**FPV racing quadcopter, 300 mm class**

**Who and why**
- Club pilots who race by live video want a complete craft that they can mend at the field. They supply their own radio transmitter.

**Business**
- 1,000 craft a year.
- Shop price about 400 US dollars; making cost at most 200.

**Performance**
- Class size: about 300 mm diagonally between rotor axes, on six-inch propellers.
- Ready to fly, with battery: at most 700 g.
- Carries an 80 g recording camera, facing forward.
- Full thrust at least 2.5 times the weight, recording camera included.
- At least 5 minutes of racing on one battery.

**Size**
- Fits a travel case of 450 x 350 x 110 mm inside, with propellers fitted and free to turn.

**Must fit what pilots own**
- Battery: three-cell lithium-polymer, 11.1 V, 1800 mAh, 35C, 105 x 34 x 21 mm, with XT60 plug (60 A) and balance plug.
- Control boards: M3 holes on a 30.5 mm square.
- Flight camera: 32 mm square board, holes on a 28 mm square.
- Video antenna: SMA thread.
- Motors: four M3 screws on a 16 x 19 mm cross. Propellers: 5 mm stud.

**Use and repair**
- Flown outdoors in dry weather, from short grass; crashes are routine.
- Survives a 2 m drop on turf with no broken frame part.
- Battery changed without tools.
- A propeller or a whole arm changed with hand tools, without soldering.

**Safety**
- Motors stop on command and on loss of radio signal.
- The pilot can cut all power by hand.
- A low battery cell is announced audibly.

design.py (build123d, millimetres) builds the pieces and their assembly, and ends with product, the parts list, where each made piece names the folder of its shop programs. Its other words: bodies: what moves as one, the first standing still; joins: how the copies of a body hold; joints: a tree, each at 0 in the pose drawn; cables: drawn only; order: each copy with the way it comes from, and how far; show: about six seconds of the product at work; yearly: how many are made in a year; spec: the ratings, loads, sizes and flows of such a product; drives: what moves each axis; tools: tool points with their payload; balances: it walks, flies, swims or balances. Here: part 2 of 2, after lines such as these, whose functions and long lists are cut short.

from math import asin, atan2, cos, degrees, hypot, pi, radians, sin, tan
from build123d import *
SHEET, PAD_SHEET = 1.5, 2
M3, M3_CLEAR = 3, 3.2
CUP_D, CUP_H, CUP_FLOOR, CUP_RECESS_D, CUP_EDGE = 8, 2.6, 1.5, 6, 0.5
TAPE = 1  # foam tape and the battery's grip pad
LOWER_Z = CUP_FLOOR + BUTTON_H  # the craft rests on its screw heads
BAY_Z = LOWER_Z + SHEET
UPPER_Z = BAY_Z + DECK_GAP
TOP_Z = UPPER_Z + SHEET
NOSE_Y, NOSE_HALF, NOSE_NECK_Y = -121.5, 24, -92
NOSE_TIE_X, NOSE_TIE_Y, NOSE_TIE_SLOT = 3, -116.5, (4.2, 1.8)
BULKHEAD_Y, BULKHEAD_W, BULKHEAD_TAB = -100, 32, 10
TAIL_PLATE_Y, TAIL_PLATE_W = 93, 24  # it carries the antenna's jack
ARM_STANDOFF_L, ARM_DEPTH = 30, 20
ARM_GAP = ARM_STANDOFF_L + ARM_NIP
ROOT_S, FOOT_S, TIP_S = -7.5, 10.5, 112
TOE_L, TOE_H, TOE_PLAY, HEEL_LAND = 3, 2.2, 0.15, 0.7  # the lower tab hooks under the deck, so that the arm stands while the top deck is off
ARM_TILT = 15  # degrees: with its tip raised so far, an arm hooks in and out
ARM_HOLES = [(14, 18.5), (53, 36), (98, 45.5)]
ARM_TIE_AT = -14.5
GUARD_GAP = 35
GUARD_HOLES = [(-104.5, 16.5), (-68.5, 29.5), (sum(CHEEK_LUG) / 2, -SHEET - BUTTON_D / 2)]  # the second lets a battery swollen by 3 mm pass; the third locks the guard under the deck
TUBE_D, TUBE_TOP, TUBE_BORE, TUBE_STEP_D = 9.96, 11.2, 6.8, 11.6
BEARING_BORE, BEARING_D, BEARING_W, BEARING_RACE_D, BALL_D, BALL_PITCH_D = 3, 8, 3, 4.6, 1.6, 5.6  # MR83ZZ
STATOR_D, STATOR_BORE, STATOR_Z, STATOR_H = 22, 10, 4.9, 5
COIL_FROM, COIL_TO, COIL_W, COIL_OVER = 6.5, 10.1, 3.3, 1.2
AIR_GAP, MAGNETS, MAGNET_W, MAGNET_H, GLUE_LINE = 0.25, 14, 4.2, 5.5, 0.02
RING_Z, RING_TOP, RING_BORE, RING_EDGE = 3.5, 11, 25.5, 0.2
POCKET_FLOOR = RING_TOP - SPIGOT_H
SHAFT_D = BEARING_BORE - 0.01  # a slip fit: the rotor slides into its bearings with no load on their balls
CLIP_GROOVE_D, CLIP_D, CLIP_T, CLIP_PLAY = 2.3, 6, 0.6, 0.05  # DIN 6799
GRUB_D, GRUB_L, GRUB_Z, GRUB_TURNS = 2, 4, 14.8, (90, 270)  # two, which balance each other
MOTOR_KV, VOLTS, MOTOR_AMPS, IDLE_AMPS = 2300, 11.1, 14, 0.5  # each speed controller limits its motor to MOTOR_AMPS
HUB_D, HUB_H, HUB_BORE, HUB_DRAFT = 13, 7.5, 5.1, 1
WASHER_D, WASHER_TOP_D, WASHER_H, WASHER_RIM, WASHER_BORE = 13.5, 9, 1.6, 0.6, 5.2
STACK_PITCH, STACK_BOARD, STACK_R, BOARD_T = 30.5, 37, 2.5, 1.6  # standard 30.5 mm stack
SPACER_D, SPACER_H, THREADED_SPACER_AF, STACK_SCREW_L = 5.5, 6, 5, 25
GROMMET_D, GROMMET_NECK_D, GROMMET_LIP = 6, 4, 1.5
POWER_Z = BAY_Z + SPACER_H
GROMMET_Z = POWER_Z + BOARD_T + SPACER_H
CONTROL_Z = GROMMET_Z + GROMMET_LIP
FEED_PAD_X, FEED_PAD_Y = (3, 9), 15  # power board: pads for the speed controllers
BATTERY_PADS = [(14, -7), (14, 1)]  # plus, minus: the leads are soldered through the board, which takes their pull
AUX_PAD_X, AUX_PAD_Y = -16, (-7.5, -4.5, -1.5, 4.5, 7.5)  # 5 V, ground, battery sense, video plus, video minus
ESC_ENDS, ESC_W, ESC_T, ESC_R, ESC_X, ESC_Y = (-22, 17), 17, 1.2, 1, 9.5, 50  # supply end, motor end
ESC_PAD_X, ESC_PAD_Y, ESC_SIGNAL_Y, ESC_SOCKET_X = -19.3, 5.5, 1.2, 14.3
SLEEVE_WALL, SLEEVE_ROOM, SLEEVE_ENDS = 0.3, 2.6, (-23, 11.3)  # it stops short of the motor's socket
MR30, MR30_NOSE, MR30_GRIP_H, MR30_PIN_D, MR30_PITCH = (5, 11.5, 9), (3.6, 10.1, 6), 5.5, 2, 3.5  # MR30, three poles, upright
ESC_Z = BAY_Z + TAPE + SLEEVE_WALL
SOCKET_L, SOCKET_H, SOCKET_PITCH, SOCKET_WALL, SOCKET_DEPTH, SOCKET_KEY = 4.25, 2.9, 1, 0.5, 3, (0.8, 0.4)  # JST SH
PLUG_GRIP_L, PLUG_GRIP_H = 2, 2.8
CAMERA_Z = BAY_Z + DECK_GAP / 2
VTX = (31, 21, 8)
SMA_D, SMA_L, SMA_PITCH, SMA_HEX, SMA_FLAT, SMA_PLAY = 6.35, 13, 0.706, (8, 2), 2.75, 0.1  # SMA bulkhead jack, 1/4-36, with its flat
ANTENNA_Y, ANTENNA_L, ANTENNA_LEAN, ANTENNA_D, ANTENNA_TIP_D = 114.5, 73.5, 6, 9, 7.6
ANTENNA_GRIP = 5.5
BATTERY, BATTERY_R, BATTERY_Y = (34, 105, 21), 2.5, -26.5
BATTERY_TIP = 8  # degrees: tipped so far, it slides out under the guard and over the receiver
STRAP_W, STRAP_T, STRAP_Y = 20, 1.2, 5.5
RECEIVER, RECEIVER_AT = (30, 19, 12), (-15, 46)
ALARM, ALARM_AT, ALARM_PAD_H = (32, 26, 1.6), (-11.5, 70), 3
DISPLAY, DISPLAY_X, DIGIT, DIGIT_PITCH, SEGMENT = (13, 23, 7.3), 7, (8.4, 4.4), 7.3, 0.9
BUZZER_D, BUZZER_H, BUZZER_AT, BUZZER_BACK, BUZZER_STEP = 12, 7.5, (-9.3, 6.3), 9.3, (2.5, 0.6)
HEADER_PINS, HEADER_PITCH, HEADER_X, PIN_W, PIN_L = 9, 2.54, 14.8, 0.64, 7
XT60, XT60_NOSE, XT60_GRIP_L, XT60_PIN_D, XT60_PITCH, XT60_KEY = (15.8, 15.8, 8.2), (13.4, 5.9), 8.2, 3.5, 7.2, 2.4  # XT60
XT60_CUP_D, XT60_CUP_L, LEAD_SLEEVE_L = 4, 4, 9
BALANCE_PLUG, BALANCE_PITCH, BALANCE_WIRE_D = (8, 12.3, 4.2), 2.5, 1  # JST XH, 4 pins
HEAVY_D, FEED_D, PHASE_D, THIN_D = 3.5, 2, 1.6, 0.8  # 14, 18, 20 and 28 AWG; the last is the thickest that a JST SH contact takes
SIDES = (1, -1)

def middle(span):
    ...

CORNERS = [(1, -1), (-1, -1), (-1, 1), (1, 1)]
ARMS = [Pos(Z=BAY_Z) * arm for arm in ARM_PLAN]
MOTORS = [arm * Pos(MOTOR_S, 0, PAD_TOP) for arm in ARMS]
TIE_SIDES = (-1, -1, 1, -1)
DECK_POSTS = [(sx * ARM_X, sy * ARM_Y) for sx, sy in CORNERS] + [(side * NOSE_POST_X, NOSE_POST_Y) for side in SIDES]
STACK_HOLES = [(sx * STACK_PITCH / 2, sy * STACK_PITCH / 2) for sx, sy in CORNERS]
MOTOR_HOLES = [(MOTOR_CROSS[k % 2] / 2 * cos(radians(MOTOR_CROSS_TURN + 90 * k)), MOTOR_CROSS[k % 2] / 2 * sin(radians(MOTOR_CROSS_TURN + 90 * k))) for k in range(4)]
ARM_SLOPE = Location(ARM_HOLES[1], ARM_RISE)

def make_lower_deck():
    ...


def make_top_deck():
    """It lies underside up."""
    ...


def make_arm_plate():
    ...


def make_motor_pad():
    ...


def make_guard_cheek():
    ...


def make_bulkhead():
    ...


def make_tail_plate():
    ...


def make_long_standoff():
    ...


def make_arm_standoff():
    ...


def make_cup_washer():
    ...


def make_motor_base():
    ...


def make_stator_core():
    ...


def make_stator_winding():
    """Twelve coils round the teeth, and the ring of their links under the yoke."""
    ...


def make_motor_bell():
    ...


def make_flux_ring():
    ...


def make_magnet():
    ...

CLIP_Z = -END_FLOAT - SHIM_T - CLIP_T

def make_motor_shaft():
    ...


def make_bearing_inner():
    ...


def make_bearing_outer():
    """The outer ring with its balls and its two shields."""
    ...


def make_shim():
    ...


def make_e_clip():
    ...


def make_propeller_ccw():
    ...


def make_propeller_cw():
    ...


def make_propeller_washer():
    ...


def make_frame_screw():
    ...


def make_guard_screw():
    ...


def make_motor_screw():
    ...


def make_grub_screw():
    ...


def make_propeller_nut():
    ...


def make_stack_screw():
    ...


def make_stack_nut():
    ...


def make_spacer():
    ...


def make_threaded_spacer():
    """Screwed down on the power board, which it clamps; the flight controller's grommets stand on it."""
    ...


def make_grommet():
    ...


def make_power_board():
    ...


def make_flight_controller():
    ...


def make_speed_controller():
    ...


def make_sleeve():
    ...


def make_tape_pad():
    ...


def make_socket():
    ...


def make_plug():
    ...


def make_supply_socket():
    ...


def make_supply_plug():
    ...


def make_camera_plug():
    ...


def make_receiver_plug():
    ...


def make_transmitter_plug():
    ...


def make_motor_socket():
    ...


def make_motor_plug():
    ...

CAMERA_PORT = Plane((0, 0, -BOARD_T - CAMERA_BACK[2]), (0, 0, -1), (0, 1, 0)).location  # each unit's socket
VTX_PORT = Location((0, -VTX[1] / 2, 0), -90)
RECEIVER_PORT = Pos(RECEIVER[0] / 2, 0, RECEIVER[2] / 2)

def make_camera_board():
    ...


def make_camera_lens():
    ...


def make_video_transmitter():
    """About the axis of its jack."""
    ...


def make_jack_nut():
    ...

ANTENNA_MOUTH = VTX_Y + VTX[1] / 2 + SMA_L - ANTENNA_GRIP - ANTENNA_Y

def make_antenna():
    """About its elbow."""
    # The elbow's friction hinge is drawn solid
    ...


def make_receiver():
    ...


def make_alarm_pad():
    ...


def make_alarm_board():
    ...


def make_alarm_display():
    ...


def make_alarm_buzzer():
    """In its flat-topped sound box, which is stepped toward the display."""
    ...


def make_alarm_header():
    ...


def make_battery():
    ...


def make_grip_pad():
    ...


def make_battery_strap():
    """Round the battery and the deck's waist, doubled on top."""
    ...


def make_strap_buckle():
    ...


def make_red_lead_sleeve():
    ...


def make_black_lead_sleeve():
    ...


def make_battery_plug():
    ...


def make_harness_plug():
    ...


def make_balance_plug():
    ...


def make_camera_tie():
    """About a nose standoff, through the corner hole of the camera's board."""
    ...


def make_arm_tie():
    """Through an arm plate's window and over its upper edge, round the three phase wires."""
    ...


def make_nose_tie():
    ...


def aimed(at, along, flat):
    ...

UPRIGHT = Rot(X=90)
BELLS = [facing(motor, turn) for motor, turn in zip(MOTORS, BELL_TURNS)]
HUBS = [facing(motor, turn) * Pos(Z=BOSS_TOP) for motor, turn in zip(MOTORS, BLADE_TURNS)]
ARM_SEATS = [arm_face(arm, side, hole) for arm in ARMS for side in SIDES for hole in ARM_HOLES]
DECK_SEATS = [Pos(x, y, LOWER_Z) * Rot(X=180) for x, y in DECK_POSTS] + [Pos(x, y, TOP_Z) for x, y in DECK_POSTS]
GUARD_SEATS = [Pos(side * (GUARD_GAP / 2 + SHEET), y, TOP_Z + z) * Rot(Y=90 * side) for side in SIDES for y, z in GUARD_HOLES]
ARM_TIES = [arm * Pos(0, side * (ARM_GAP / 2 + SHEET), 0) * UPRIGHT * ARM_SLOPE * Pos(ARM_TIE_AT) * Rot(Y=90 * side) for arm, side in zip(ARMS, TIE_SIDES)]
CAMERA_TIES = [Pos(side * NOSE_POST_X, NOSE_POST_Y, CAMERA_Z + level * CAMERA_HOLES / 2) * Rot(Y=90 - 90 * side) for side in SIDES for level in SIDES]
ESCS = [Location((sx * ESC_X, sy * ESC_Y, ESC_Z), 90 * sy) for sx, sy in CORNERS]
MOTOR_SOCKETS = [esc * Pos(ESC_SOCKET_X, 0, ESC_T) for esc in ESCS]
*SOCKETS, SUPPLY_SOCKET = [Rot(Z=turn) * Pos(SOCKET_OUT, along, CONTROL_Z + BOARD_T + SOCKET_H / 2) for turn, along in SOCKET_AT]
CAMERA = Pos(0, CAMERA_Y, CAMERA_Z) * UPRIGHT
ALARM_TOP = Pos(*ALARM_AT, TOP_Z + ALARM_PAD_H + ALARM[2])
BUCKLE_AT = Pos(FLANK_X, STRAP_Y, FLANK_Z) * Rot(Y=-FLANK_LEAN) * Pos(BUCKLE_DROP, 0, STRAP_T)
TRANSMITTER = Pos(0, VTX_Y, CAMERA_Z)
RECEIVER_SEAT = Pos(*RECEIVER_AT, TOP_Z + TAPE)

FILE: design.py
BATTERY_PLUG = aimed((-33, -18, 61), (-0.25, -1, 0.2), (-1, 0.25, 0))
BALANCE_PLUG_AT = aimed((-14, 42, 74), (0, 0.55, 1), (-1, -0.5, 0.3))
HARNESS_PLUG = Location((81, -19, XT60[2] / 2), 16)
XT60_PLUGS = [BATTERY_PLUG, HARNESS_PLUG]
BEARING_LEVELS = (0, TUBE_TOP - BEARING_W)

if __name__ == "__main__":
    arm_plate, motor_pad, guard_cheek = make_arm_plate(), make_motor_pad(), make_guard_cheek()
    long_standoff, arm_standoff, cup_washer = make_long_standoff(), make_arm_standoff(), make_cup_washer()
    frame_screw, guard_screw, motor_screw, grub_screw = make_frame_screw(), make_guard_screw(), make_motor_screw(), make_grub_screw()
    motor_base, stator_core, stator_winding = make_motor_base(), make_stator_core(), make_stator_winding()
    motor_bell, flux_ring, magnet, motor_shaft = make_motor_bell(), make_flux_ring(), make_magnet(), make_motor_shaft()
    bearing_inner, bearing_outer, shim, e_clip = make_bearing_inner(), make_bearing_outer(), make_shim(), make_e_clip()
    propeller_cw, propeller_ccw = make_propeller_cw(), make_propeller_ccw()
    propeller_washer, propeller_nut = make_propeller_washer(), make_propeller_nut()
    stack_screw, stack_nut, grommet = make_stack_screw(), make_stack_nut(), make_grommet()
    spacer, threaded_spacer = make_spacer(), make_threaded_spacer()
    speed_controller, sleeve, tape_pad, socket, plug = make_speed_controller(), make_sleeve(), make_tape_pad(), make_socket(), make_plug()
    motor_socket, motor_plug, red_lead_sleeve, black_lead_sleeve = make_motor_socket(), make_motor_plug(), make_red_lead_sleeve(), make_black_lead_sleeve()
    camera_tie, arm_tie, nose_tie, alarm_buzzer = make_camera_tie(), make_arm_tie(), make_nose_tie(), make_alarm_buzzer()
    assembly = Compound(children=[
        Pos(Z=LOWER_Z) * make_lower_deck(),  # Lower deck-1
        Pos(Z=TOP_Z) * Rot(Y=180) * make_top_deck(),  # Top deck-1
        Pos(0, BULKHEAD_Y + SHEET / 2, CAMERA_Z) * UPRIGHT * make_bulkhead(),  # Bulkhead-1
        Pos(0, TAIL_PLATE_Y + SHEET / 2, CAMERA_Z) * UPRIGHT * make_tail_plate(),  # Tail plate-1
        *[arm * Pos(Y=side * (ARM_GAP + SHEET) / 2 + SHEET / 2) * UPRIGHT * arm_plate for arm in ARMS for side in SIDES],  # Arm plate
        *[motor * Pos(Z=-PAD_SHEET) * motor_pad for motor in MOTORS],  # Motor pad
        *[Plane.YZ.location * Pos(0, TOP_Z, side * (GUARD_GAP + SHEET) / 2 - SHEET / 2) * guard_cheek for side in SIDES],  # Guard cheek
        *[Pos(x, y, BAY_Z) * long_standoff for x, y in DECK_POSTS],  # Long standoff
        *[Pos(-GUARD_GAP / 2, y, TOP_Z + z) * Rot(Y=90) * long_standoff for y, z in GUARD_HOLES],  # Long standoff
        *[arm * Pos(s, ARM_STANDOFF_L / 2, z) * UPRIGHT * arm_standoff for arm in ARMS for s, z in ARM_HOLES],  # Arm standoff
        *[seat * cup_washer for seat in ARM_SEATS + DECK_SEATS],  # Cup washer
        *[seat * Pos(Z=CUP_FLOOR) * frame_screw for seat in ARM_SEATS + DECK_SEATS],  # Frame screw
        *[seat * guard_screw for seat in GUARD_SEATS],  # Guard screw
        *[motor * motor_base for motor in MOTORS],  # Motor base
        *[motor * Pos(x, y, -PAD_SHEET) * Rot(X=180) * motor_screw for motor in MOTORS for x, y in MOTOR_HOLES],  # Motor screw
        *[motor * Pos(Z=STATOR_Z) * stator_core for motor in MOTORS],  # Stator core
        *[motor * Pos(Z=STATOR_Z) * stator_winding for motor in MOTORS],  # Stator winding
        *[motor * Pos(Z=z) * bearing_outer for motor in MOTORS for z in BEARING_LEVELS],  # Bearing outer ring
        *[motor * Pos(Z=z) * bearing_inner for motor in MOTORS for z in BEARING_LEVELS],  # Bearing inner ring
        *[bell * motor_bell for bell in BELLS],  # Motor bell
        *[bell * Pos(Z=RING_Z) * flux_ring for bell in BELLS],  # Flux ring
        *[bell * Location((0, 0, POCKET_FLOOR - MAGNET_H), k * 360 / MAGNETS) * magnet for bell in BELLS for k in range(MAGNETS)],  # Magnet
        *[bell * motor_shaft for bell in BELLS],  # Motor shaft
        *[bell * Rot(Z=turn) * Pos(SHAFT_D / 2 + GRUB_L, 0, GRUB_Z) * Rot(Y=90) * grub_screw for bell in BELLS for turn in GRUB_TURNS],  # Grub screw
        *[bell * Pos(Z=z) * shim for bell in BELLS for z in (CLIP_Z + CLIP_T, TUBE_TOP)],  # Shim
        *[bell * Pos(Z=CLIP_Z) * e_clip for bell in BELLS],  # E-clip
        *[hub * propeller_cw for hub in HUBS[0::2]],  # Propeller CW
        *[hub * propeller_ccw for hub in HUBS[1::2]],  # Propeller CCW
        *[hub * Pos(Z=HUB_H) * propeller_washer for hub in HUBS],  # Propeller washer
        *[hub * Pos(Z=HUB_H + WASHER_H) * propeller_nut for hub in HUBS],  # Propeller nut
        Pos(Z=POWER_Z) * make_power_board(),  # Power board-1
        Pos(Z=CONTROL_Z) * make_flight_controller(),  # Flight controller-1
        *[Pos(x, y, LOWER_Z) * Rot(X=180) * stack_screw for x, y in STACK_HOLES],  # Stack screw
        *[Pos(x, y, BAY_Z) * spacer for x, y in STACK_HOLES],  # Spacer
        *[Pos(x, y, POWER_Z + BOARD_T) * threaded_spacer for x, y in STACK_HOLES],  # Threaded spacer
        *[Pos(x, y, GROMMET_Z) * grommet for x, y in STACK_HOLES],  # Grommet
        *[Pos(x, y, CONTROL_Z + BOARD_T + GROMMET_LIP) * stack_nut for x, y in STACK_HOLES],  # Stack nut
        *[place * socket for place in SOCKETS],  # Socket
        *[place * plug for place in SOCKETS],  # Plug
        SUPPLY_SOCKET * make_supply_socket(),  # Supply socket-1
        SUPPLY_SOCKET * make_supply_plug(),  # Supply plug-1
        *[esc * speed_controller for esc in ESCS],  # Speed controller
        *[esc * sleeve for esc in ESCS],  # Sleeve
        *[place * motor_socket for place in MOTOR_SOCKETS],  # Motor socket
        *[place * motor_plug for place in MOTOR_SOCKETS],  # Motor plug
        *[esc * Pos(middle(SLEEVE_ENDS), 0, BAY_Z - ESC_Z) * tape_pad for esc in ESCS],  # Tape pad
        Pos(*RECEIVER_AT, TOP_Z) * tape_pad,  # Tape pad-5
        TRANSMITTER * make_video_transmitter(),  # Video transmitter-1
        TRANSMITTER * VTX_PORT * make_transmitter_plug(),  # Transmitter plug-1
        Pos(0, TAIL_PLATE_Y + SHEET / 2, CAMERA_Z) * Rot(X=-90) * make_jack_nut(),  # Jack nut-1
        Pos(0, ANTENNA_Y, CAMERA_Z) * make_antenna(),  # Antenna-1
        RECEIVER_SEAT * make_receiver(),  # Receiver-1
        RECEIVER_SEAT * RECEIVER_PORT * make_receiver_plug(),  # Receiver plug-1
        CAMERA * make_camera_board(),  # Camera board-1
        CAMERA * make_camera_lens(),  # Camera lens-1
        CAMERA * CAMERA_PORT * make_camera_plug(),  # Camera plug-1
        Pos(*ALARM_AT, TOP_Z) * make_alarm_pad(),  # Alarm pad-1
        ALARM_TOP * Pos(Z=-ALARM[2]) * make_alarm_board(),  # Alarm board-1
        ALARM_TOP * Pos(DISPLAY_X) * make_alarm_display(),  # Alarm display-1
        ALARM_TOP * Pos(HEADER_X) * make_alarm_header(),  # Alarm header-1
        *[ALARM_TOP * Pos(BUZZER_AT[0], side * BUZZER_AT[1]) * alarm_buzzer for side in SIDES],  # Alarm buzzer
        Pos(0, BATTERY_Y, TOP_Z) * make_grip_pad(),  # Grip pad-1
        Pos(0, BATTERY_Y, TOP_Z + TAPE) * make_battery(),  # Battery-1
        Pos(Y=STRAP_Y) * make_battery_strap(),  # Battery strap-1
        BUCKLE_AT * make_strap_buckle(),  # Strap buckle-1
        BATTERY_PLUG * make_battery_plug(),  # Battery plug-1
        BALANCE_PLUG_AT * make_balance_plug(),  # Balance plug-1
        HARNESS_PLUG * make_harness_plug(),  # Harness plug-1
        *[place * Pos(Y=XT60_PITCH / 2) * Rot(Y=-90) * red_lead_sleeve for place in XT60_PLUGS],  # Red lead sleeve
        *[place * Pos(Y=-XT60_PITCH / 2) * Rot(Y=-90) * black_lead_sleeve for place in XT60_PLUGS],  # Black lead sleeve
        *[place * camera_tie for place in CAMERA_TIES],  # Camera tie
        *[place * arm_tie for place in ARM_TIES],  # Arm tie
        *[Plane.YZ.location * Pos(NOSE_Y, UPPER_Z, side * NOSE_TIE_X) * nose_tie for side in SIDES],  # Nose tie
    ])


def copies(piece, group=0, count=1):
    """The names of a group of so many copies of a piece."""
    return [f"{piece}-{group * count + k + 1}" for k in range(count)]


def made(piece, material, finish, **more):
    return {piece: {"folder": piece.lower().replace(" ", "_"), "material": material, "finish": finish, **more}}


def bought(piece, name, finish, material=None, grams=None, **more):
    facts = {"bought": name, "finish": finish, "material": material, "grams": grams, **more}
    return {piece: {word: value for word, value in facts.items() if value is not None}}


def thread(male, d, pitch, start, end):
    return {"male": male, "d": d, "pitch": pitch, "from": list(start), "to": list(end)}


def at(place, *point):
    return [round(v, 2) for v in (place * Pos(*point)).position]


def way(place, *direction):
    return [round(v, 4) for v in (place * Pos(*direction)).position - place.position]


LAMINATE, LAMINATE_STOCK = "phenolic laminate", "black G10 glass-epoxy sheet"
MATT_BLACK, BLUE, BLACK, RED = "#26282b plastic", "#1f3fb4 anodised aluminium", "#17181a anodised aluminium", "#f5384a plastic"
STATOR = "wound stator 2205, 12 teeth, 2300 rpm/V, 0.08 ohm, 11.1 V 20 A"
BEARING = "ball bearing MR83ZZ 3x8x3"
CAMERA_UNIT = "board camera 32 x 32, 600 lines, M12 lens, 12 V 1 W, with plug-in lead"
ALARM_UNIT = "cell voltage alarm 1-8S with display and buzzers"
BATTERY_UNIT = "lithium-polymer battery 3S 11.1 V 1800 mAh 35C with XT60 and balance lead"
STRAP_UNIT = "hook-and-loop strap 20 x 200 with steel buckle"
VTX_UNIT = "video transmitter 5.8 GHz 200 mW, 12 V 2 W, SMA bulkhead jack, with plug-in lead"
RECEIVER_UNIT = "radio receiver 2.4 GHz, serial output, 5 V 0.2 W, with plug-in lead"
SH_PAIR, SUPPLY_PAIR = "JST SH connector, 3 pins, 1 A", "JST SH connector, 4 pins, 1 A"
MR30_PAIR = "MR30 connector, 3 poles, 15 A, 30 A peak"

PIECES = {
    **made("Lower deck", LAMINATE, MATT_BLACK), **made("Top deck", LAMINATE, MATT_BLACK), **made("Bulkhead", LAMINATE, MATT_BLACK),
    **made("Arm plate", LAMINATE, MATT_BLACK), **made("Motor pad", LAMINATE, MATT_BLACK), **made("Guard cheek", LAMINATE, MATT_BLACK),
    **made("Tail plate", LAMINATE, MATT_BLACK),
    **made("Long standoff", "aluminium 6061-T6", BLUE), **made("Arm standoff", "aluminium 6061-T6", BLUE),
    **made("Cup washer", "aluminium 6061-T6", BLUE),
    **made("Motor base", "aluminium 6061-T6", BLACK), **made("Motor bell", "aluminium 7075-T6", BLACK),
    **made("Flux ring", "mild steel S235", "blackened steel"), **made("Motor shaft", "stainless steel 420", "stainless steel"),
    **made("Propeller CW", "PA6-GF30", RED), **made("Propeller CCW", "PA6-GF30", RED),
    **made("Propeller washer", "aluminium 6061-T6", BLACK),
    **made("Power board", "FR4", "black plastic"), **made("Flight controller", "FR4", "white plastic"),
    **made("Speed controller", "FR4", "green plastic"),
    **bought("Frame screw", "ISO7380 M3x8 with thread-locking patch", "stainless steel"), **bought("Guard screw", "ISO7380 M3x6 with thread-locking patch", "stainless steel"),
    **bought("Motor screw", "ISO7380 M3x5 with thread-locking patch", "blackened steel"), **bought("Grub screw", "ISO4026 M2x4 with thread-locking patch", "blackened steel"),
    **bought("Propeller nut", "ISO7040 M5", "blackened steel"), **bought("E-clip", "DIN6799 2.3", "blackened steel"),
    **bought("Shim", "shim washer 3 x 4.4 x 0.4", "brass", "brass C260"),
    **bought("Stator core", STATOR, "#4b5a4f paint", "electrical steel M270-35A", 5.6),
    **bought("Stator winding", STATOR, "copper", "copper", 5.2),
    **bought("Magnet", "neodymium arc magnet N45SH, 150 C, 4.2 x 5.5 x 1.5", "nickel", "steel", 0.26),
    **bought("Bearing outer ring", BEARING, "steel", "bearing steel 100Cr6", 0.45),
    **bought("Bearing inner ring", BEARING, "steel", "bearing steel 100Cr6", 0.2),
    **bought("Stack screw", "ISO7380 M3x25", "blackened steel"), **bought("Stack nut", "ISO10511 M3", "blackened steel"),
    **bought("Spacer", "nylon spacer 3.2 x 5.5 x 6", "black plastic", "PA6"),
    **bought("Threaded spacer", "nylon hexagon spacer, threaded M3, 6 long", "black plastic", "PA6", threads=[thread(False, M3, 0.5, (0, 0, 0), (0, 0, SPACER_H))]),
    **bought("Grommet", "damping grommet M3 for a 4 mm hole", "blue rubber", "silicone"),
    **bought("Socket", SH_PAIR, "white plastic", "PA6", 0.1), **bought("Plug", SH_PAIR, "white plastic", "PA6", 0.05),
    **bought("Supply socket", SUPPLY_PAIR, "white plastic", "PA6", 0.12), **bought("Supply plug", SUPPLY_PAIR, "white plastic", "PA6", 0.06),
    **bought("Motor socket", MR30_PAIR, "#f2c94b plastic", "PA6", 1), **bought("Motor plug", MR30_PAIR, "#f2c94b plastic", "PA6", 1.2),
    **bought("Sleeve", "heat-shrink sleeve, 24 flat x 34", "black plastic", "PVC", flexible=True),
    **bought("Red lead sleeve", "heat-shrink sleeve 5 x 9, red", "red plastic", "PVC"),
    **bought("Black lead sleeve", "heat-shrink sleeve 5 x 9, black", "black plastic", "PVC"),
    **bought("Tape pad", "double-sided foam tape 28 x 15 x 1", "black plastic", "foam"),
    **bought("Grip pad", "self-adhesive silicone grip pad 30 x 98 x 1", "black rubber", "silicone"),
    **bought("Alarm pad", "self-adhesive hook-and-loop pad 28 x 24", "white plastic", "fabric"),
    **bought("Video transmitter", VTX_UNIT, "nickel", "steel", 9,
             threads=[thread(True, SMA_D, SMA_PITCH, (0, VTX[1] / 2 + SMA_L, 0), (0, VTX[1] / 2 + SMA_HEX[1], 0))]),
    **bought("Transmitter plug", VTX_UNIT, "white plastic", "PA6", 0.07),
    **bought("Jack nut", "hexagon nut 1/4-36, 8 across flats, with thread-locking patch", "brass", "brass C360",
             threads=[thread(False, SMA_D, SMA_PITCH, (0, 0, 0), (0, 0, SMA_HEX[1]))]),
    **bought("Antenna", "rod antenna 5.8 GHz with SMA plug", "black plastic", "TPE", 9,
             threads=[thread(False, SMA_D, SMA_PITCH, (0, ANTENNA_MOUTH, 0), (0, ANTENNA_MOUTH + ANTENNA_GRIP, 0))]),
    **bought("Receiver", RECEIVER_UNIT, "black plastic", "ABS", 8), **bought("Receiver plug", RECEIVER_UNIT, "black plastic", "PA6", 0.05),
    **bought("Camera plug", CAMERA_UNIT, "white plastic", "PA6", 0.05),
    **bought("Camera board", CAMERA_UNIT, "#12301f plastic", "FR4", 5), **bought("Camera lens", CAMERA_UNIT, "black plastic", "ABS", 7),
    **bought("Alarm board", ALARM_UNIT, "#b0564c plastic", "FR4", 3), **bought("Alarm display", ALARM_UNIT, "#d9d6cf plastic", "ABS", 2.5),
    **bought("Alarm header", ALARM_UNIT, "nickel", "brass C260", 0.7), **bought("Alarm buzzer", ALARM_UNIT, "#8b9598 plastic", "ABS", 1.8),
    **bought("Battery", BATTERY_UNIT, "#2466b8 plastic", "PVC", 146),
    **bought("Battery plug", BATTERY_UNIT, "#f2b93b plastic", "PA6", 3.5), **bought("Balance plug", BATTERY_UNIT, "white plastic", "PA6", 0.5),
    **bought("Harness plug", "XT60 plug, male, 60 A", "#f2c94b plastic", "PA6", 3.5),
    **bought("Battery strap", STRAP_UNIT, "#1c1d1f fabric", "fabric", 3), **bought("Strap buckle", STRAP_UNIT, "nickel", "steel", 2),
    **bought("Camera tie", "cable tie 2 x 70", "white plastic", "PA6"),
    **bought("Arm tie", "cable tie 2 x 70, black", "black plastic", "PA6"),
    **bought("Nose tie", "cable tie 2 x 60, black", "black plastic", "PA6"),
}

ROTORS = ["front left", "front right", "rear right", "rear left"]
UP, DOWN = [0, 0, 1], [0, 0, -1]


def rotor_copies(k):
    single = ["Motor bell", "Flux ring", "Motor shaft", "E-clip", "Propeller washer", "Propeller nut"]
    return [*(copies(piece, k)[0] for piece in single), *copies("Magnet", k, MAGNETS), *copies("Shim", k, 2), *copies("Bearing inner ring", k, 2),
            *copies("Grub screw", k, 2), f"Propeller {'CCW' if k % 2 else 'CW'}-{k // 2 + 1}"]


def corner_joins(k):
    n = k + 1
    tied_plate = copies("Arm plate", k, 2)[TIE_SIDES[k] < 0]
    return [[f"Stator core-{n}", f"Motor base-{n}", "glue"], [f"Motor shaft-{n}", f"Motor bell-{n}", "press"],
            [f"Flux ring-{n}", f"Motor bell-{n}", "press"],  # with retaining compound, as the thin ring bears no tighter fit
            *([ring_, f"Motor base-{n}", "press"] for ring_ in copies("Bearing outer ring", k, 2)),  # with retaining compound
            *([magnet_, f"Flux ring-{n}", "glue"] for magnet_ in copies("Magnet", k, MAGNETS)),
            [f"E-clip-{n}", f"Motor shaft-{n}", "snap"], [f"Arm tie-{n}", tied_plate, "tie"],
            *([f"Motor pad-{n}", plate, "press"] for plate in copies("Arm plate", k, 2)),
            *([plate, deck, "press"] for plate in copies("Arm plate", k, 2) for deck in ("Lower deck-1", "Top deck-1")),
            [f"Motor socket-{n}", f"Speed controller-{n}", "solder"],
            [f"Sleeve-{n}", f"Speed controller-{n}", "crimp"],  # shrunk on with hot air, after the supply and signal leads are soldered
            [f"Sleeve-{n}", f"Tape pad-{n}", "glue"], [f"Tape pad-{n}", "Lower deck-1", "glue"],
            [f"Camera tie-{n}", "Camera board-1", "tie"], [f"Camera tie-{n}", f"Long standoff-{5 + k // 2}", "tie"]]


BOARD_SOCKETS = [*copies("Socket", 0, len(SOCKETS)), "Supply socket-1"]
JOINS = [
    *(join for k in range(4) for join in corner_joins(k)),
    *([socket_, "Flight controller-1", "solder"] for socket_ in BOARD_SOCKETS),
    *([f"{colour} lead sleeve-{n}", plug_, "crimp"] for colour in ("Red", "Black") for n, plug_ in enumerate(("Battery plug-1", "Harness plug-1"), 1)),  # shrunk on
    ["Tape pad-5", "Top deck-1", "glue"], ["Tape pad-5", "Receiver-1", "glue"],
    ["Alarm pad-1", "Top deck-1", "glue"], ["Alarm pad-1", "Alarm board-1", "glue"],  # two self-adhesive halves that pull apart, drawn as one
    ["Grip pad-1", "Top deck-1", "glue"],
    *([part, "Alarm board-1", "solder"] for part in ("Alarm display-1", "Alarm header-1", *copies("Alarm buzzer", 0, 2))),
    ["Battery strap-1", "Battery-1", "tie"], ["Battery strap-1", "Top deck-1", "tie"],  # drawn through its buckle and closed on its own hooks
    ["Strap buckle-1", "Battery strap-1", "glue"],
    ["Camera lens-1", "Camera board-1", "glue"],
    ["Nose tie-1", "Top deck-1", "tie"], ["Nose tie-2", "Top deck-1", "tie"]]


def put(names, side=None, travel=15):
    step = {"put": [names] if isinstance(names, str) else names}
    return {**step, "from": side, "travel": travel} if side else step


def arm_steps(k):
    """The rotor, then the motor on its pad, then the arm round it. The arm hooks into the lower deck, and its motor is plugged in."""
    n, arm, bell = k + 1, ARMS[k], BELLS[k]
    near, far = way(arm, 0, 1, 0), way(arm, 0, -1, 0)
    outer, inner, shims, plates = (copies(piece, k, 2) for piece in ("Bearing outer ring", "Bearing inner ring", "Shim", "Arm plate"))
    return [
        {"group": f"rotor {n}", "steps": [  # then it is spun, and balanced to G6.3 with a dab of putty inside the bell
            put(f"Motor bell-{n}"), put(f"Flux ring-{n}", DOWN), put(copies("Magnet", k, MAGNETS), DOWN), put(f"Motor shaft-{n}", DOWN, 25),
            *(put(screw, way(bell * Rot(Z=turn), 1, 0, 0)) for screw, turn in zip(copies("Grub screw", k, 2), GRUB_TURNS)), put(shims[1], DOWN, 20)]},
        {"group": f"motor {n}", "steps": [
            put(f"Motor base-{n}"), put([outer[0], inner[0]], DOWN), put([outer[1], inner[1]], UP), put([f"Stator core-{n}", f"Stator winding-{n}"], UP),
            put(f"@rotor {n}", UP, 25), put(shims[0], DOWN), put(f"E-clip-{n}", way(bell, -1, 0, 0), 20), put(f"Motor pad-{n}", DOWN),
            put(copies("Motor screw", k, 4), DOWN)]},
        {"group": f"arm {n}", "steps": [
            put(plates[0]), put(copies("Arm standoff", k, 3), far), put(copies("Cup washer", 2 * k, 3), near), put(copies("Frame screw", 2 * k, 3), near),
            put(f"@motor {n}", far), put(plates[1], far), put(copies("Cup washer", 2 * k + 1, 3), far), put(copies("Frame screw", 2 * k + 1, 3), far),
            {"put": [f"Arm tie-{n}"], "in_place": "tied"}]},
        {"put": [f"@arm {n}"], "turn": {"at": at(arm, ROOT_S, 0, 0), "axis": far, "angle": ARM_TILT}, "path": [way(arm * Rot(Y=-ARM_TILT), TOE_L, 0, 0), [0, 0, 45]]},
        put(f"Motor plug-{n}", UP, 25)]  # it comes on the motor's leads


def sleeved_plug(name, n):
    """An XT60 plug with the sleeves over its two solder cups."""
    return {"group": name, "steps": [put(f"{name}-1"), put([f"Red lead sleeve-{n}", f"Black lead sleeve-{n}"], way(XT60_PLUGS[n - 1], -1, 0, 0))]}


LEFT, RIGHT, AHEAD, AFT = [1, 0, 0], [-1, 0, 0], [0, -1, 0], [0, 1, 0]

ORDER = [
    put("Lower deck-1"), put(copies("Long standoff", 0, 6), UP), put(copies("Cup washer", 4, 6), DOWN), put(copies("Frame screw", 4, 6), DOWN),
    put(copies("Stack screw", 0, 4), DOWN, 30), put(copies("Spacer", 0, 4), UP, 30), put("Power board-1", UP, 40), put(copies("Threaded spacer", 0, 4), UP, 30),
    put(copies("Tape pad", 0, 4), UP, 40),
    *(step for n, esc in enumerate(ESCS, 1) for step in (
        {"group": f"controller {n}", "steps": [put(f"Speed controller-{n}"), put(f"Motor socket-{n}", UP), put(f"Sleeve-{n}", way(esc, -1, 0, 0), 40)]},
        put(f"@controller {n}", UP, 40))),  # their supply leads are soldered to the power board now, while it lies open
    {"group": "flight controller", "steps": [
        put("Flight controller-1"), put(BOARD_SOCKETS, UP), put(copies("Grommet", 0, 4), UP)]},
    put("@flight controller", UP, 30), put(copies("Stack nut", 0, 4), UP),
    *(put(f"Plug-{n}", way(place, 1, 0, 0), 6) for n, place in enumerate(SOCKETS, 1)), put("Supply plug-1", RIGHT, 6),
    put(["Camera board-1", "Camera lens-1"], UP, 40), {"put": copies("Camera tie", 0, 4), "in_place": "tied"},
    put("Bulkhead-1", UP, 40), put("Camera plug-1", AFT, 20),
    *(step for k in range(4) for step in arm_steps(k)),
    {"group": "tail", "steps": [put("Tail plate-1"), put("Video transmitter-1", AHEAD), put("Jack nut-1", AFT), put("Transmitter plug-1", AHEAD, 6)]},
    {"put": ["@tail"], "path": [[0, 0, 2 * SHEET], [0, 35, 0]]},
    {"group": "top deck", "steps": [
        put("Top deck-1"), put(copies("Guard cheek", 0, 2), UP), put("Long standoff-9", DOWN), put(["Long standoff-7", "Long standoff-8"], UP, 30),
        put(copies("Guard screw", 0, 3), LEFT), put(copies("Guard screw", 1, 3), RIGHT), {"put": copies("Nose tie", 0, 2), "in_place": "tied"}]},
    put("@top deck", UP, 70), {"put": copies("Cup washer", 5, 6), "path": [[0, 0, 4], [0, -3, 0], [0, 0, 35]]}, put(copies("Frame screw", 5, 6), UP),
    put("Antenna-1", AFT), put(["Grip pad-1", "Alarm pad-1", "Tape pad-5"], UP, 4),
    put("Receiver-1", UP), put("Receiver plug-1", LEFT, 6), put(["Alarm board-1", "Alarm display-1", "Alarm header-1", *copies("Alarm buzzer", 0, 2)], UP),
    sleeved_plug("Harness plug", 2), put("@Harness plug", AFT),  # comes soldered to the power board's leads
    {"put": ["Battery-1"], "turn": {"at": [0, BATTERY_Y - BATTERY[1] / 2, TOP_Z + TAPE], "axis": LEFT, "angle": BATTERY_TIP},
     "path": [way(Rot(X=BATTERY_TIP), 0, 25, 0), [0, 0, 40]]},
    {"put": ["Battery strap-1"], "in_place": "tied"}, put("Strap buckle-1", way(BUCKLE_AT, 0, 0, 1)),  # the buckle comes sewn to the strap
    sleeved_plug("Battery plug", 1), put("@Battery plug", UP), put("Balance plug-1", UP),  # both come on the battery's leads
    put([*copies("Propeller CW", 0, 2), *copies("Propeller CCW", 0, 2)], UP, 20), put(copies("Propeller washer", 0, 4), UP), put(copies("Propeller nut", 0, 4), UP)]


def cable(d, colour, points, leaves, arrives):
    """A wire through points on the frame, with its directions at the two ends."""
    spots = [Vector(p) for p in points]
    bends = [(b - a).normalized() + (c - b).normalized() for a, b, c in zip(spots, spots[1:], spots[2:])]
    ways = [Vector(leaves), *bends, Vector(arrives)]
    return {"d": d, "finish": f"{colour} rubber",
            "through": [["frame", [round(v, 2) for v in p], [round(v, 3) for v in w.normalized()]] for p, w in zip(spots, ways)]}


def beside(points, step, count):
    """The same way, moved aside for one wire of a bundle."""
    return [Vector(p) + Vector(step) * count for p in points]


def corner_cables(k):
    """A speed controller's supply, its signal lead and its three phases."""
    (sx, sy), esc, arm, side = CORNERS[k], ESCS[k], ARMS[k], TIE_SIDES[k]
    outward, wires = (0, sy, 0), []
    for pole, colour in zip(SIDES, ("red", "black")):
        pad_x = sx * FEED_PAD_X[pole * sx * sy < 0]
        start = (pad_x, sy * FEED_PAD_Y, POWER_Z + BOARD_T + FEED_D / 2 + 0.1)
        end = at(esc, ESC_PAD_X, pole * ESC_PAD_Y, ESC_T + FEED_D / 2)
        wires.append(cable(FEED_D, colour, [start, end], ((end[0] - pad_x) / (ESC_Y - FEED_PAD_Y), sy, 0.18), outward))
    for pole, colour in zip(SIDES, ("white", "black")):
        slack = beside([(sx * x, sy * y, z) for x, y, z in SIGNAL_SLACK], (-sy * THIN_D / 2, 0, sx * sy * THIN_D / 2), pole)
        start = plug_wire(SOCKETS[k], pole)
        wires.append(cable(THIN_D, colour, [start, *slack, at(esc, ESC_PAD_X, pole * ESC_SIGNAL_Y, ESC_T + THIN_D / 2)], outward, outward))
    wall = side * (ARM_GAP - PHASE_D - 0.1) / 2
    for phase in (-1, 0, 1):
        along_plate = [at(arm * Pos(Y=wall - side * off) * UPRIGHT * ARM_SLOPE, a, PHASE_LEVEL + phase * PHASE_D, 0) for a, off in PHASE_RUN]
        terminal = at(MOTOR_SOCKETS[k], 0, phase * MR30_PITCH * sx * sy, MR30[2] + MR30_GRIP_H)
        bend = PHASE_BEND + (phase + 1) * (PHASE_D + 0.1)
        over = Vector(terminal) + Vector(sx * bend / 2, 0, bend)
        root = [at(arm, s, sx * sy * w, z + phase * PHASE_D) for s, w, z in PHASE_ROOT[side * sx * sy > 0]]
        notch = [at(MOTORS[k], x, -side * phase * (PHASE_D + 0.1), z) for x, z in PHASE_NOTCH]
        wires.append(cable(PHASE_D, "black", [terminal, over, *root, *along_plate, *notch], UP, way(arm, 1, 0, 0.6)))
    return wires


def aux_pad(k):
    return AUX_PAD_X, AUX_PAD_Y[k], POWER_Z + BOARD_T + THIN_D / 2


def plug_wire(socket_, pin):
    return at(socket_, PLUG_GRIP_L, pin * SOCKET_PITCH, 0)


def xt60_wire(plug_, pole):
    """Through the sleeve to the solder cup."""
    return [at(plug_, -back, pole * XT60_PITCH / 2, 0) for back in (LEAD_SLEEVE_L + 1, XT60_CUP_L)]


# The wires' ways inside the body
SIGNAL_SLACK = [(10, 33, 27), (19, 39, 27), (26, 32, 24), (24, 24, 20), (15, 22, 19), (8.5, 21.8, 14.5), (8.3, 24.5, 9)]
PHASE_ROOT = {True: [(-1, 8, 25.5), (12, 12.5, 30)], False: [(-1, -6.5, 25.5), (12, -12, 30)]}  # s, across, height: to the outer or the inner plate
PHASE_BEND = 3 * PHASE_D
PHASE_RUN, PHASE_LEVEL = [(-26, 0.3), (-20, 0), (ARM_TIE_AT, 0), (0, 0.2), (10, 2)], 7.6  # along the plate, and off it
PHASE_NOTCH = [(-16, 1.1), (-12.5, 1.7), (-8.6, STATOR_Z - COIL_OVER - PHASE_D / 2)]
BATTERY_END = BATTERY_Y + BATTERY[1] / 2
HEAVY_WAY = [(-8, 33.5), (-21, 30), (-27.5, 16)]
HARNESS_WAY = [[(26, -18, 13.5), (42, -27, 8), (58, -22, XT60[2] / 2)], [(27, -12, 15.5), (43, -21, 13.5), (58, -27, 8)]]
BALANCE_WAY = [(4, 29.8, 44), (-6, 29.3, 44), (-11.5, 29, 50), (-12.5, 30, 58)]  # long enough to reach the alarm's pins
RECEIVER_WAY = [(25, -7, 25), (28, -7, 32), (26.3, -8, 41), (22.5, -8.6, 53), (17, -8.6, 64), (10, -3, 69), (7, 10, 68.5), (8, 24, 66), (11, 36, 58), (8, 44.5, 51)]
VIDEO_FEED_WAY = [(-22, 12, 14), (-21, 30, 14), (-10, 45, 17), (-2.5, 57, 21.5)]
VIDEO_WAY = [(0, -97, 22.5), (0, -64, 28), (14, -40, 32), (23, -14, 31), (22, 12, 31), (21, 28, 32), (11, 44, 28), (2, 56, 23)]

# Rail VBAT: the battery, 11.1 V (12.6 full), 63 A; 4 x 14 = 56 A at most, through the 60 A XT60 pair and 14 AWG to the power board.
#   It lies unplugged; pulling that plug is the stop, and the radio's arm switch or a lost signal cuts the four throttles.
# Each motor: its speed controller, fed from VBAT by 18 AWG, three 20 AWG phases with a keyed MR30 plug, and a signal pair from the
#   flight controller. The controller senses the rotor from the idle phase: there is no encoder and no brake.
#   On a full battery the propeller would take over 20 A, and a stopped blade more. So the controller reads its shunt and holds the
#   motor to 14 A; it cuts a motor that stalls, and eases off when its processor passes 100 C.
# The motors' path has no fuse, as on such racers. The thin wires have one: 2 A on the power board, ahead of the sense wire and both rails below.
# Rail 5 V, 1 A: the power board's converter, to the flight controller with a battery sense wire, and on from there to the receiver.
#   There it meets USB's 5 V through a diode each, so that neither feeds the other. A TVS array at the USB socket clamps that 5 V and both data lines.
# Rail 3.3 V, 0.2 A: the flight controller's regulator, for its processor and its inertial sensor.
# Rail VIDEO: VBAT through the power board's damped filter, 0.3 A, to the transmitter, and on from there to the camera.
# The battery has no protection board: the cell alarm and the sense wire warn of a low cell. Before a flight the balance plug goes on
#   the alarm's pins, and the mated XT60 pair goes under the strap, clear of the propellers.
CABLES = [
    *(wire for k in range(4) for wire in corner_cables(k)),
    *(cable(HEAVY_D, colour, [(10, BATTERY_END, TOP_Z + z), *((x, y, TOP_Z + z + max(0, 30 - y) * rise) for x, y in HEAVY_WAY), *xt60_wire(BATTERY_PLUG, pole)],
            (-0.6, 0.8, 0), way(BATTERY_PLUG, 1, 0, 0)) for pole, colour, z, rise in ((1, "red", 13, 0.22), (-1, "black", 8, 0.17))),
    *(cable(BALANCE_WIRE_D, colour, [*beside([(9, BATTERY_END, TOP_Z + 3), *BALANCE_WAY], (0.9, 0, 0.9), pin), at(BALANCE_PLUG_AT, 0, (1.5 - pin) * BALANCE_PITCH, 0)],
            (0, 1, 0), way(BALANCE_PLUG_AT, 1, 0, 0)) for pin, colour in enumerate(("white", "black", "red", "white"))),
    *(cable(HEAVY_D, colour, [(*pad, POWER_Z + BOARD_T + HEAVY_D / 2), *points, *xt60_wire(HARNESS_PLUG, pole)], (1, -0.8, 0), way(HARNESS_PLUG, 1, 0, 0))
      for pole, colour, pad, points in zip(SIDES, ("red", "black"), BATTERY_PADS, HARNESS_WAY)),
    *(cable(THIN_D, colour, [aux_pad(pin), (-21.5, AUX_PAD_Y[pin] * 0.8, 14), (-24, (pin - 1) * 1.5 - 2, 19), plug_wire(SUPPLY_SOCKET, way_)], RIGHT, LEFT)
      for pin, (colour, way_) in enumerate((("red", 1.5), ("black", 0.5), ("yellow", -1.5)))),
    *(cable(THIN_D, colour, [plug_wire(SOCKETS[4], pin), *beside(RECEIVER_WAY, (0.8, 0.8, 0), pin), plug_wire(RECEIVER_SEAT * RECEIVER_PORT, pin)], LEFT, RIGHT)
      for pin, colour in ((-1, "black"), (0, "red"), (1, "black"))),
    *(cable(THIN_D, colour, [aux_pad(3 + pin), *beside(VIDEO_FEED_WAY, (THIN_D, -0.5, 0), pin), plug_wire(TRANSMITTER * VTX_PORT, pin - 2)], RIGHT, AFT)
      for pin, colour in enumerate(("red", "black"))),
    *(cable(THIN_D, colour, [plug_wire(CAMERA * CAMERA_PORT, -pin), *beside(VIDEO_WAY, (0.8, 0, 1), pin), plug_wire(TRANSMITTER * VTX_PORT, pin + 1)], AFT, AFT)
      for pin, colour in ((-1, "white"), (0, "black"), (1, "red")))]
FULL_SPEED = round(MOTOR_KV * VOLTS * 6)  # degrees a second, without load
PEAK_TORQUE = round((MOTOR_AMPS - IDLE_AMPS) * 30 / pi / MOTOR_KV, 3)  # N m: the propeller takes it at about 13,800 rpm
FULL_THRUST = 4.8  # newtons a rotor at that speed, where its winding loses 16 W; it hovers on 4.6 A, and loses 2 W

product = {
    "name": "FPV racing quadcopter",
    "yearly": 1000,
    "pieces": PIECES,
    "bodies": {"frame": ["Lower deck-1"], **{f"{name} rotor": rotor_copies(k) for k, name in enumerate(ROTORS)}},
    "joins": JOINS,
    "joints": [{"name": name, "type": "hinge", "on": "frame", "moves": f"{name} rotor", "at": at(motor, 0, 0, 0), "axis": UP} for name, motor in zip(ROTORS, MOTORS)],
    "drives": [{"joint": name, "by": [f"Stator core-{n}", f"Flux ring-{n}"], "rated": 0.035, "peak": PEAK_TORQUE, "speed": FULL_SPEED} for n, name in enumerate(ROTORS, 1)],
    "tools": [{"on": "Long standoff-8", "at": [0, GUARD_HOLES[1][0], TOP_Z + GUARD_HOLES[1][1]], "payload_kg": 0.08}],  # a recording camera on the guard
    "balances": True,  # it flies
    "cables": CABLES,
    "order": ORDER,
    "show": [
        {"move": dict(zip(ROTORS, (-180, 180, -180, 180))), "seconds": 1},
        {"move": dict(zip(ROTORS, (-1620, 1620, -1620, 1620))), "seconds": 2, "steady": True},
        {"move": dict(zip(ROTORS, (-3060, 2520, -2520, 3060))), "seconds": 1.5, "steady": True},
        {"move": dict(zip(ROTORS, (-3960, 3960, -3420, 4500))), "seconds": 1.5, "steady": True}],
    "spec": {"grams": 600, "volts": VOLTS, "watts": round(4 * MOTOR_AMPS * VOLTS),
             "loads": [{"on": f"Motor pad-{n}", "newtons": FULL_THRUST, "way": UP, "at": at(motor, 0, 0, 0)} for n, motor in enumerate(MOTORS, 1)]},
}
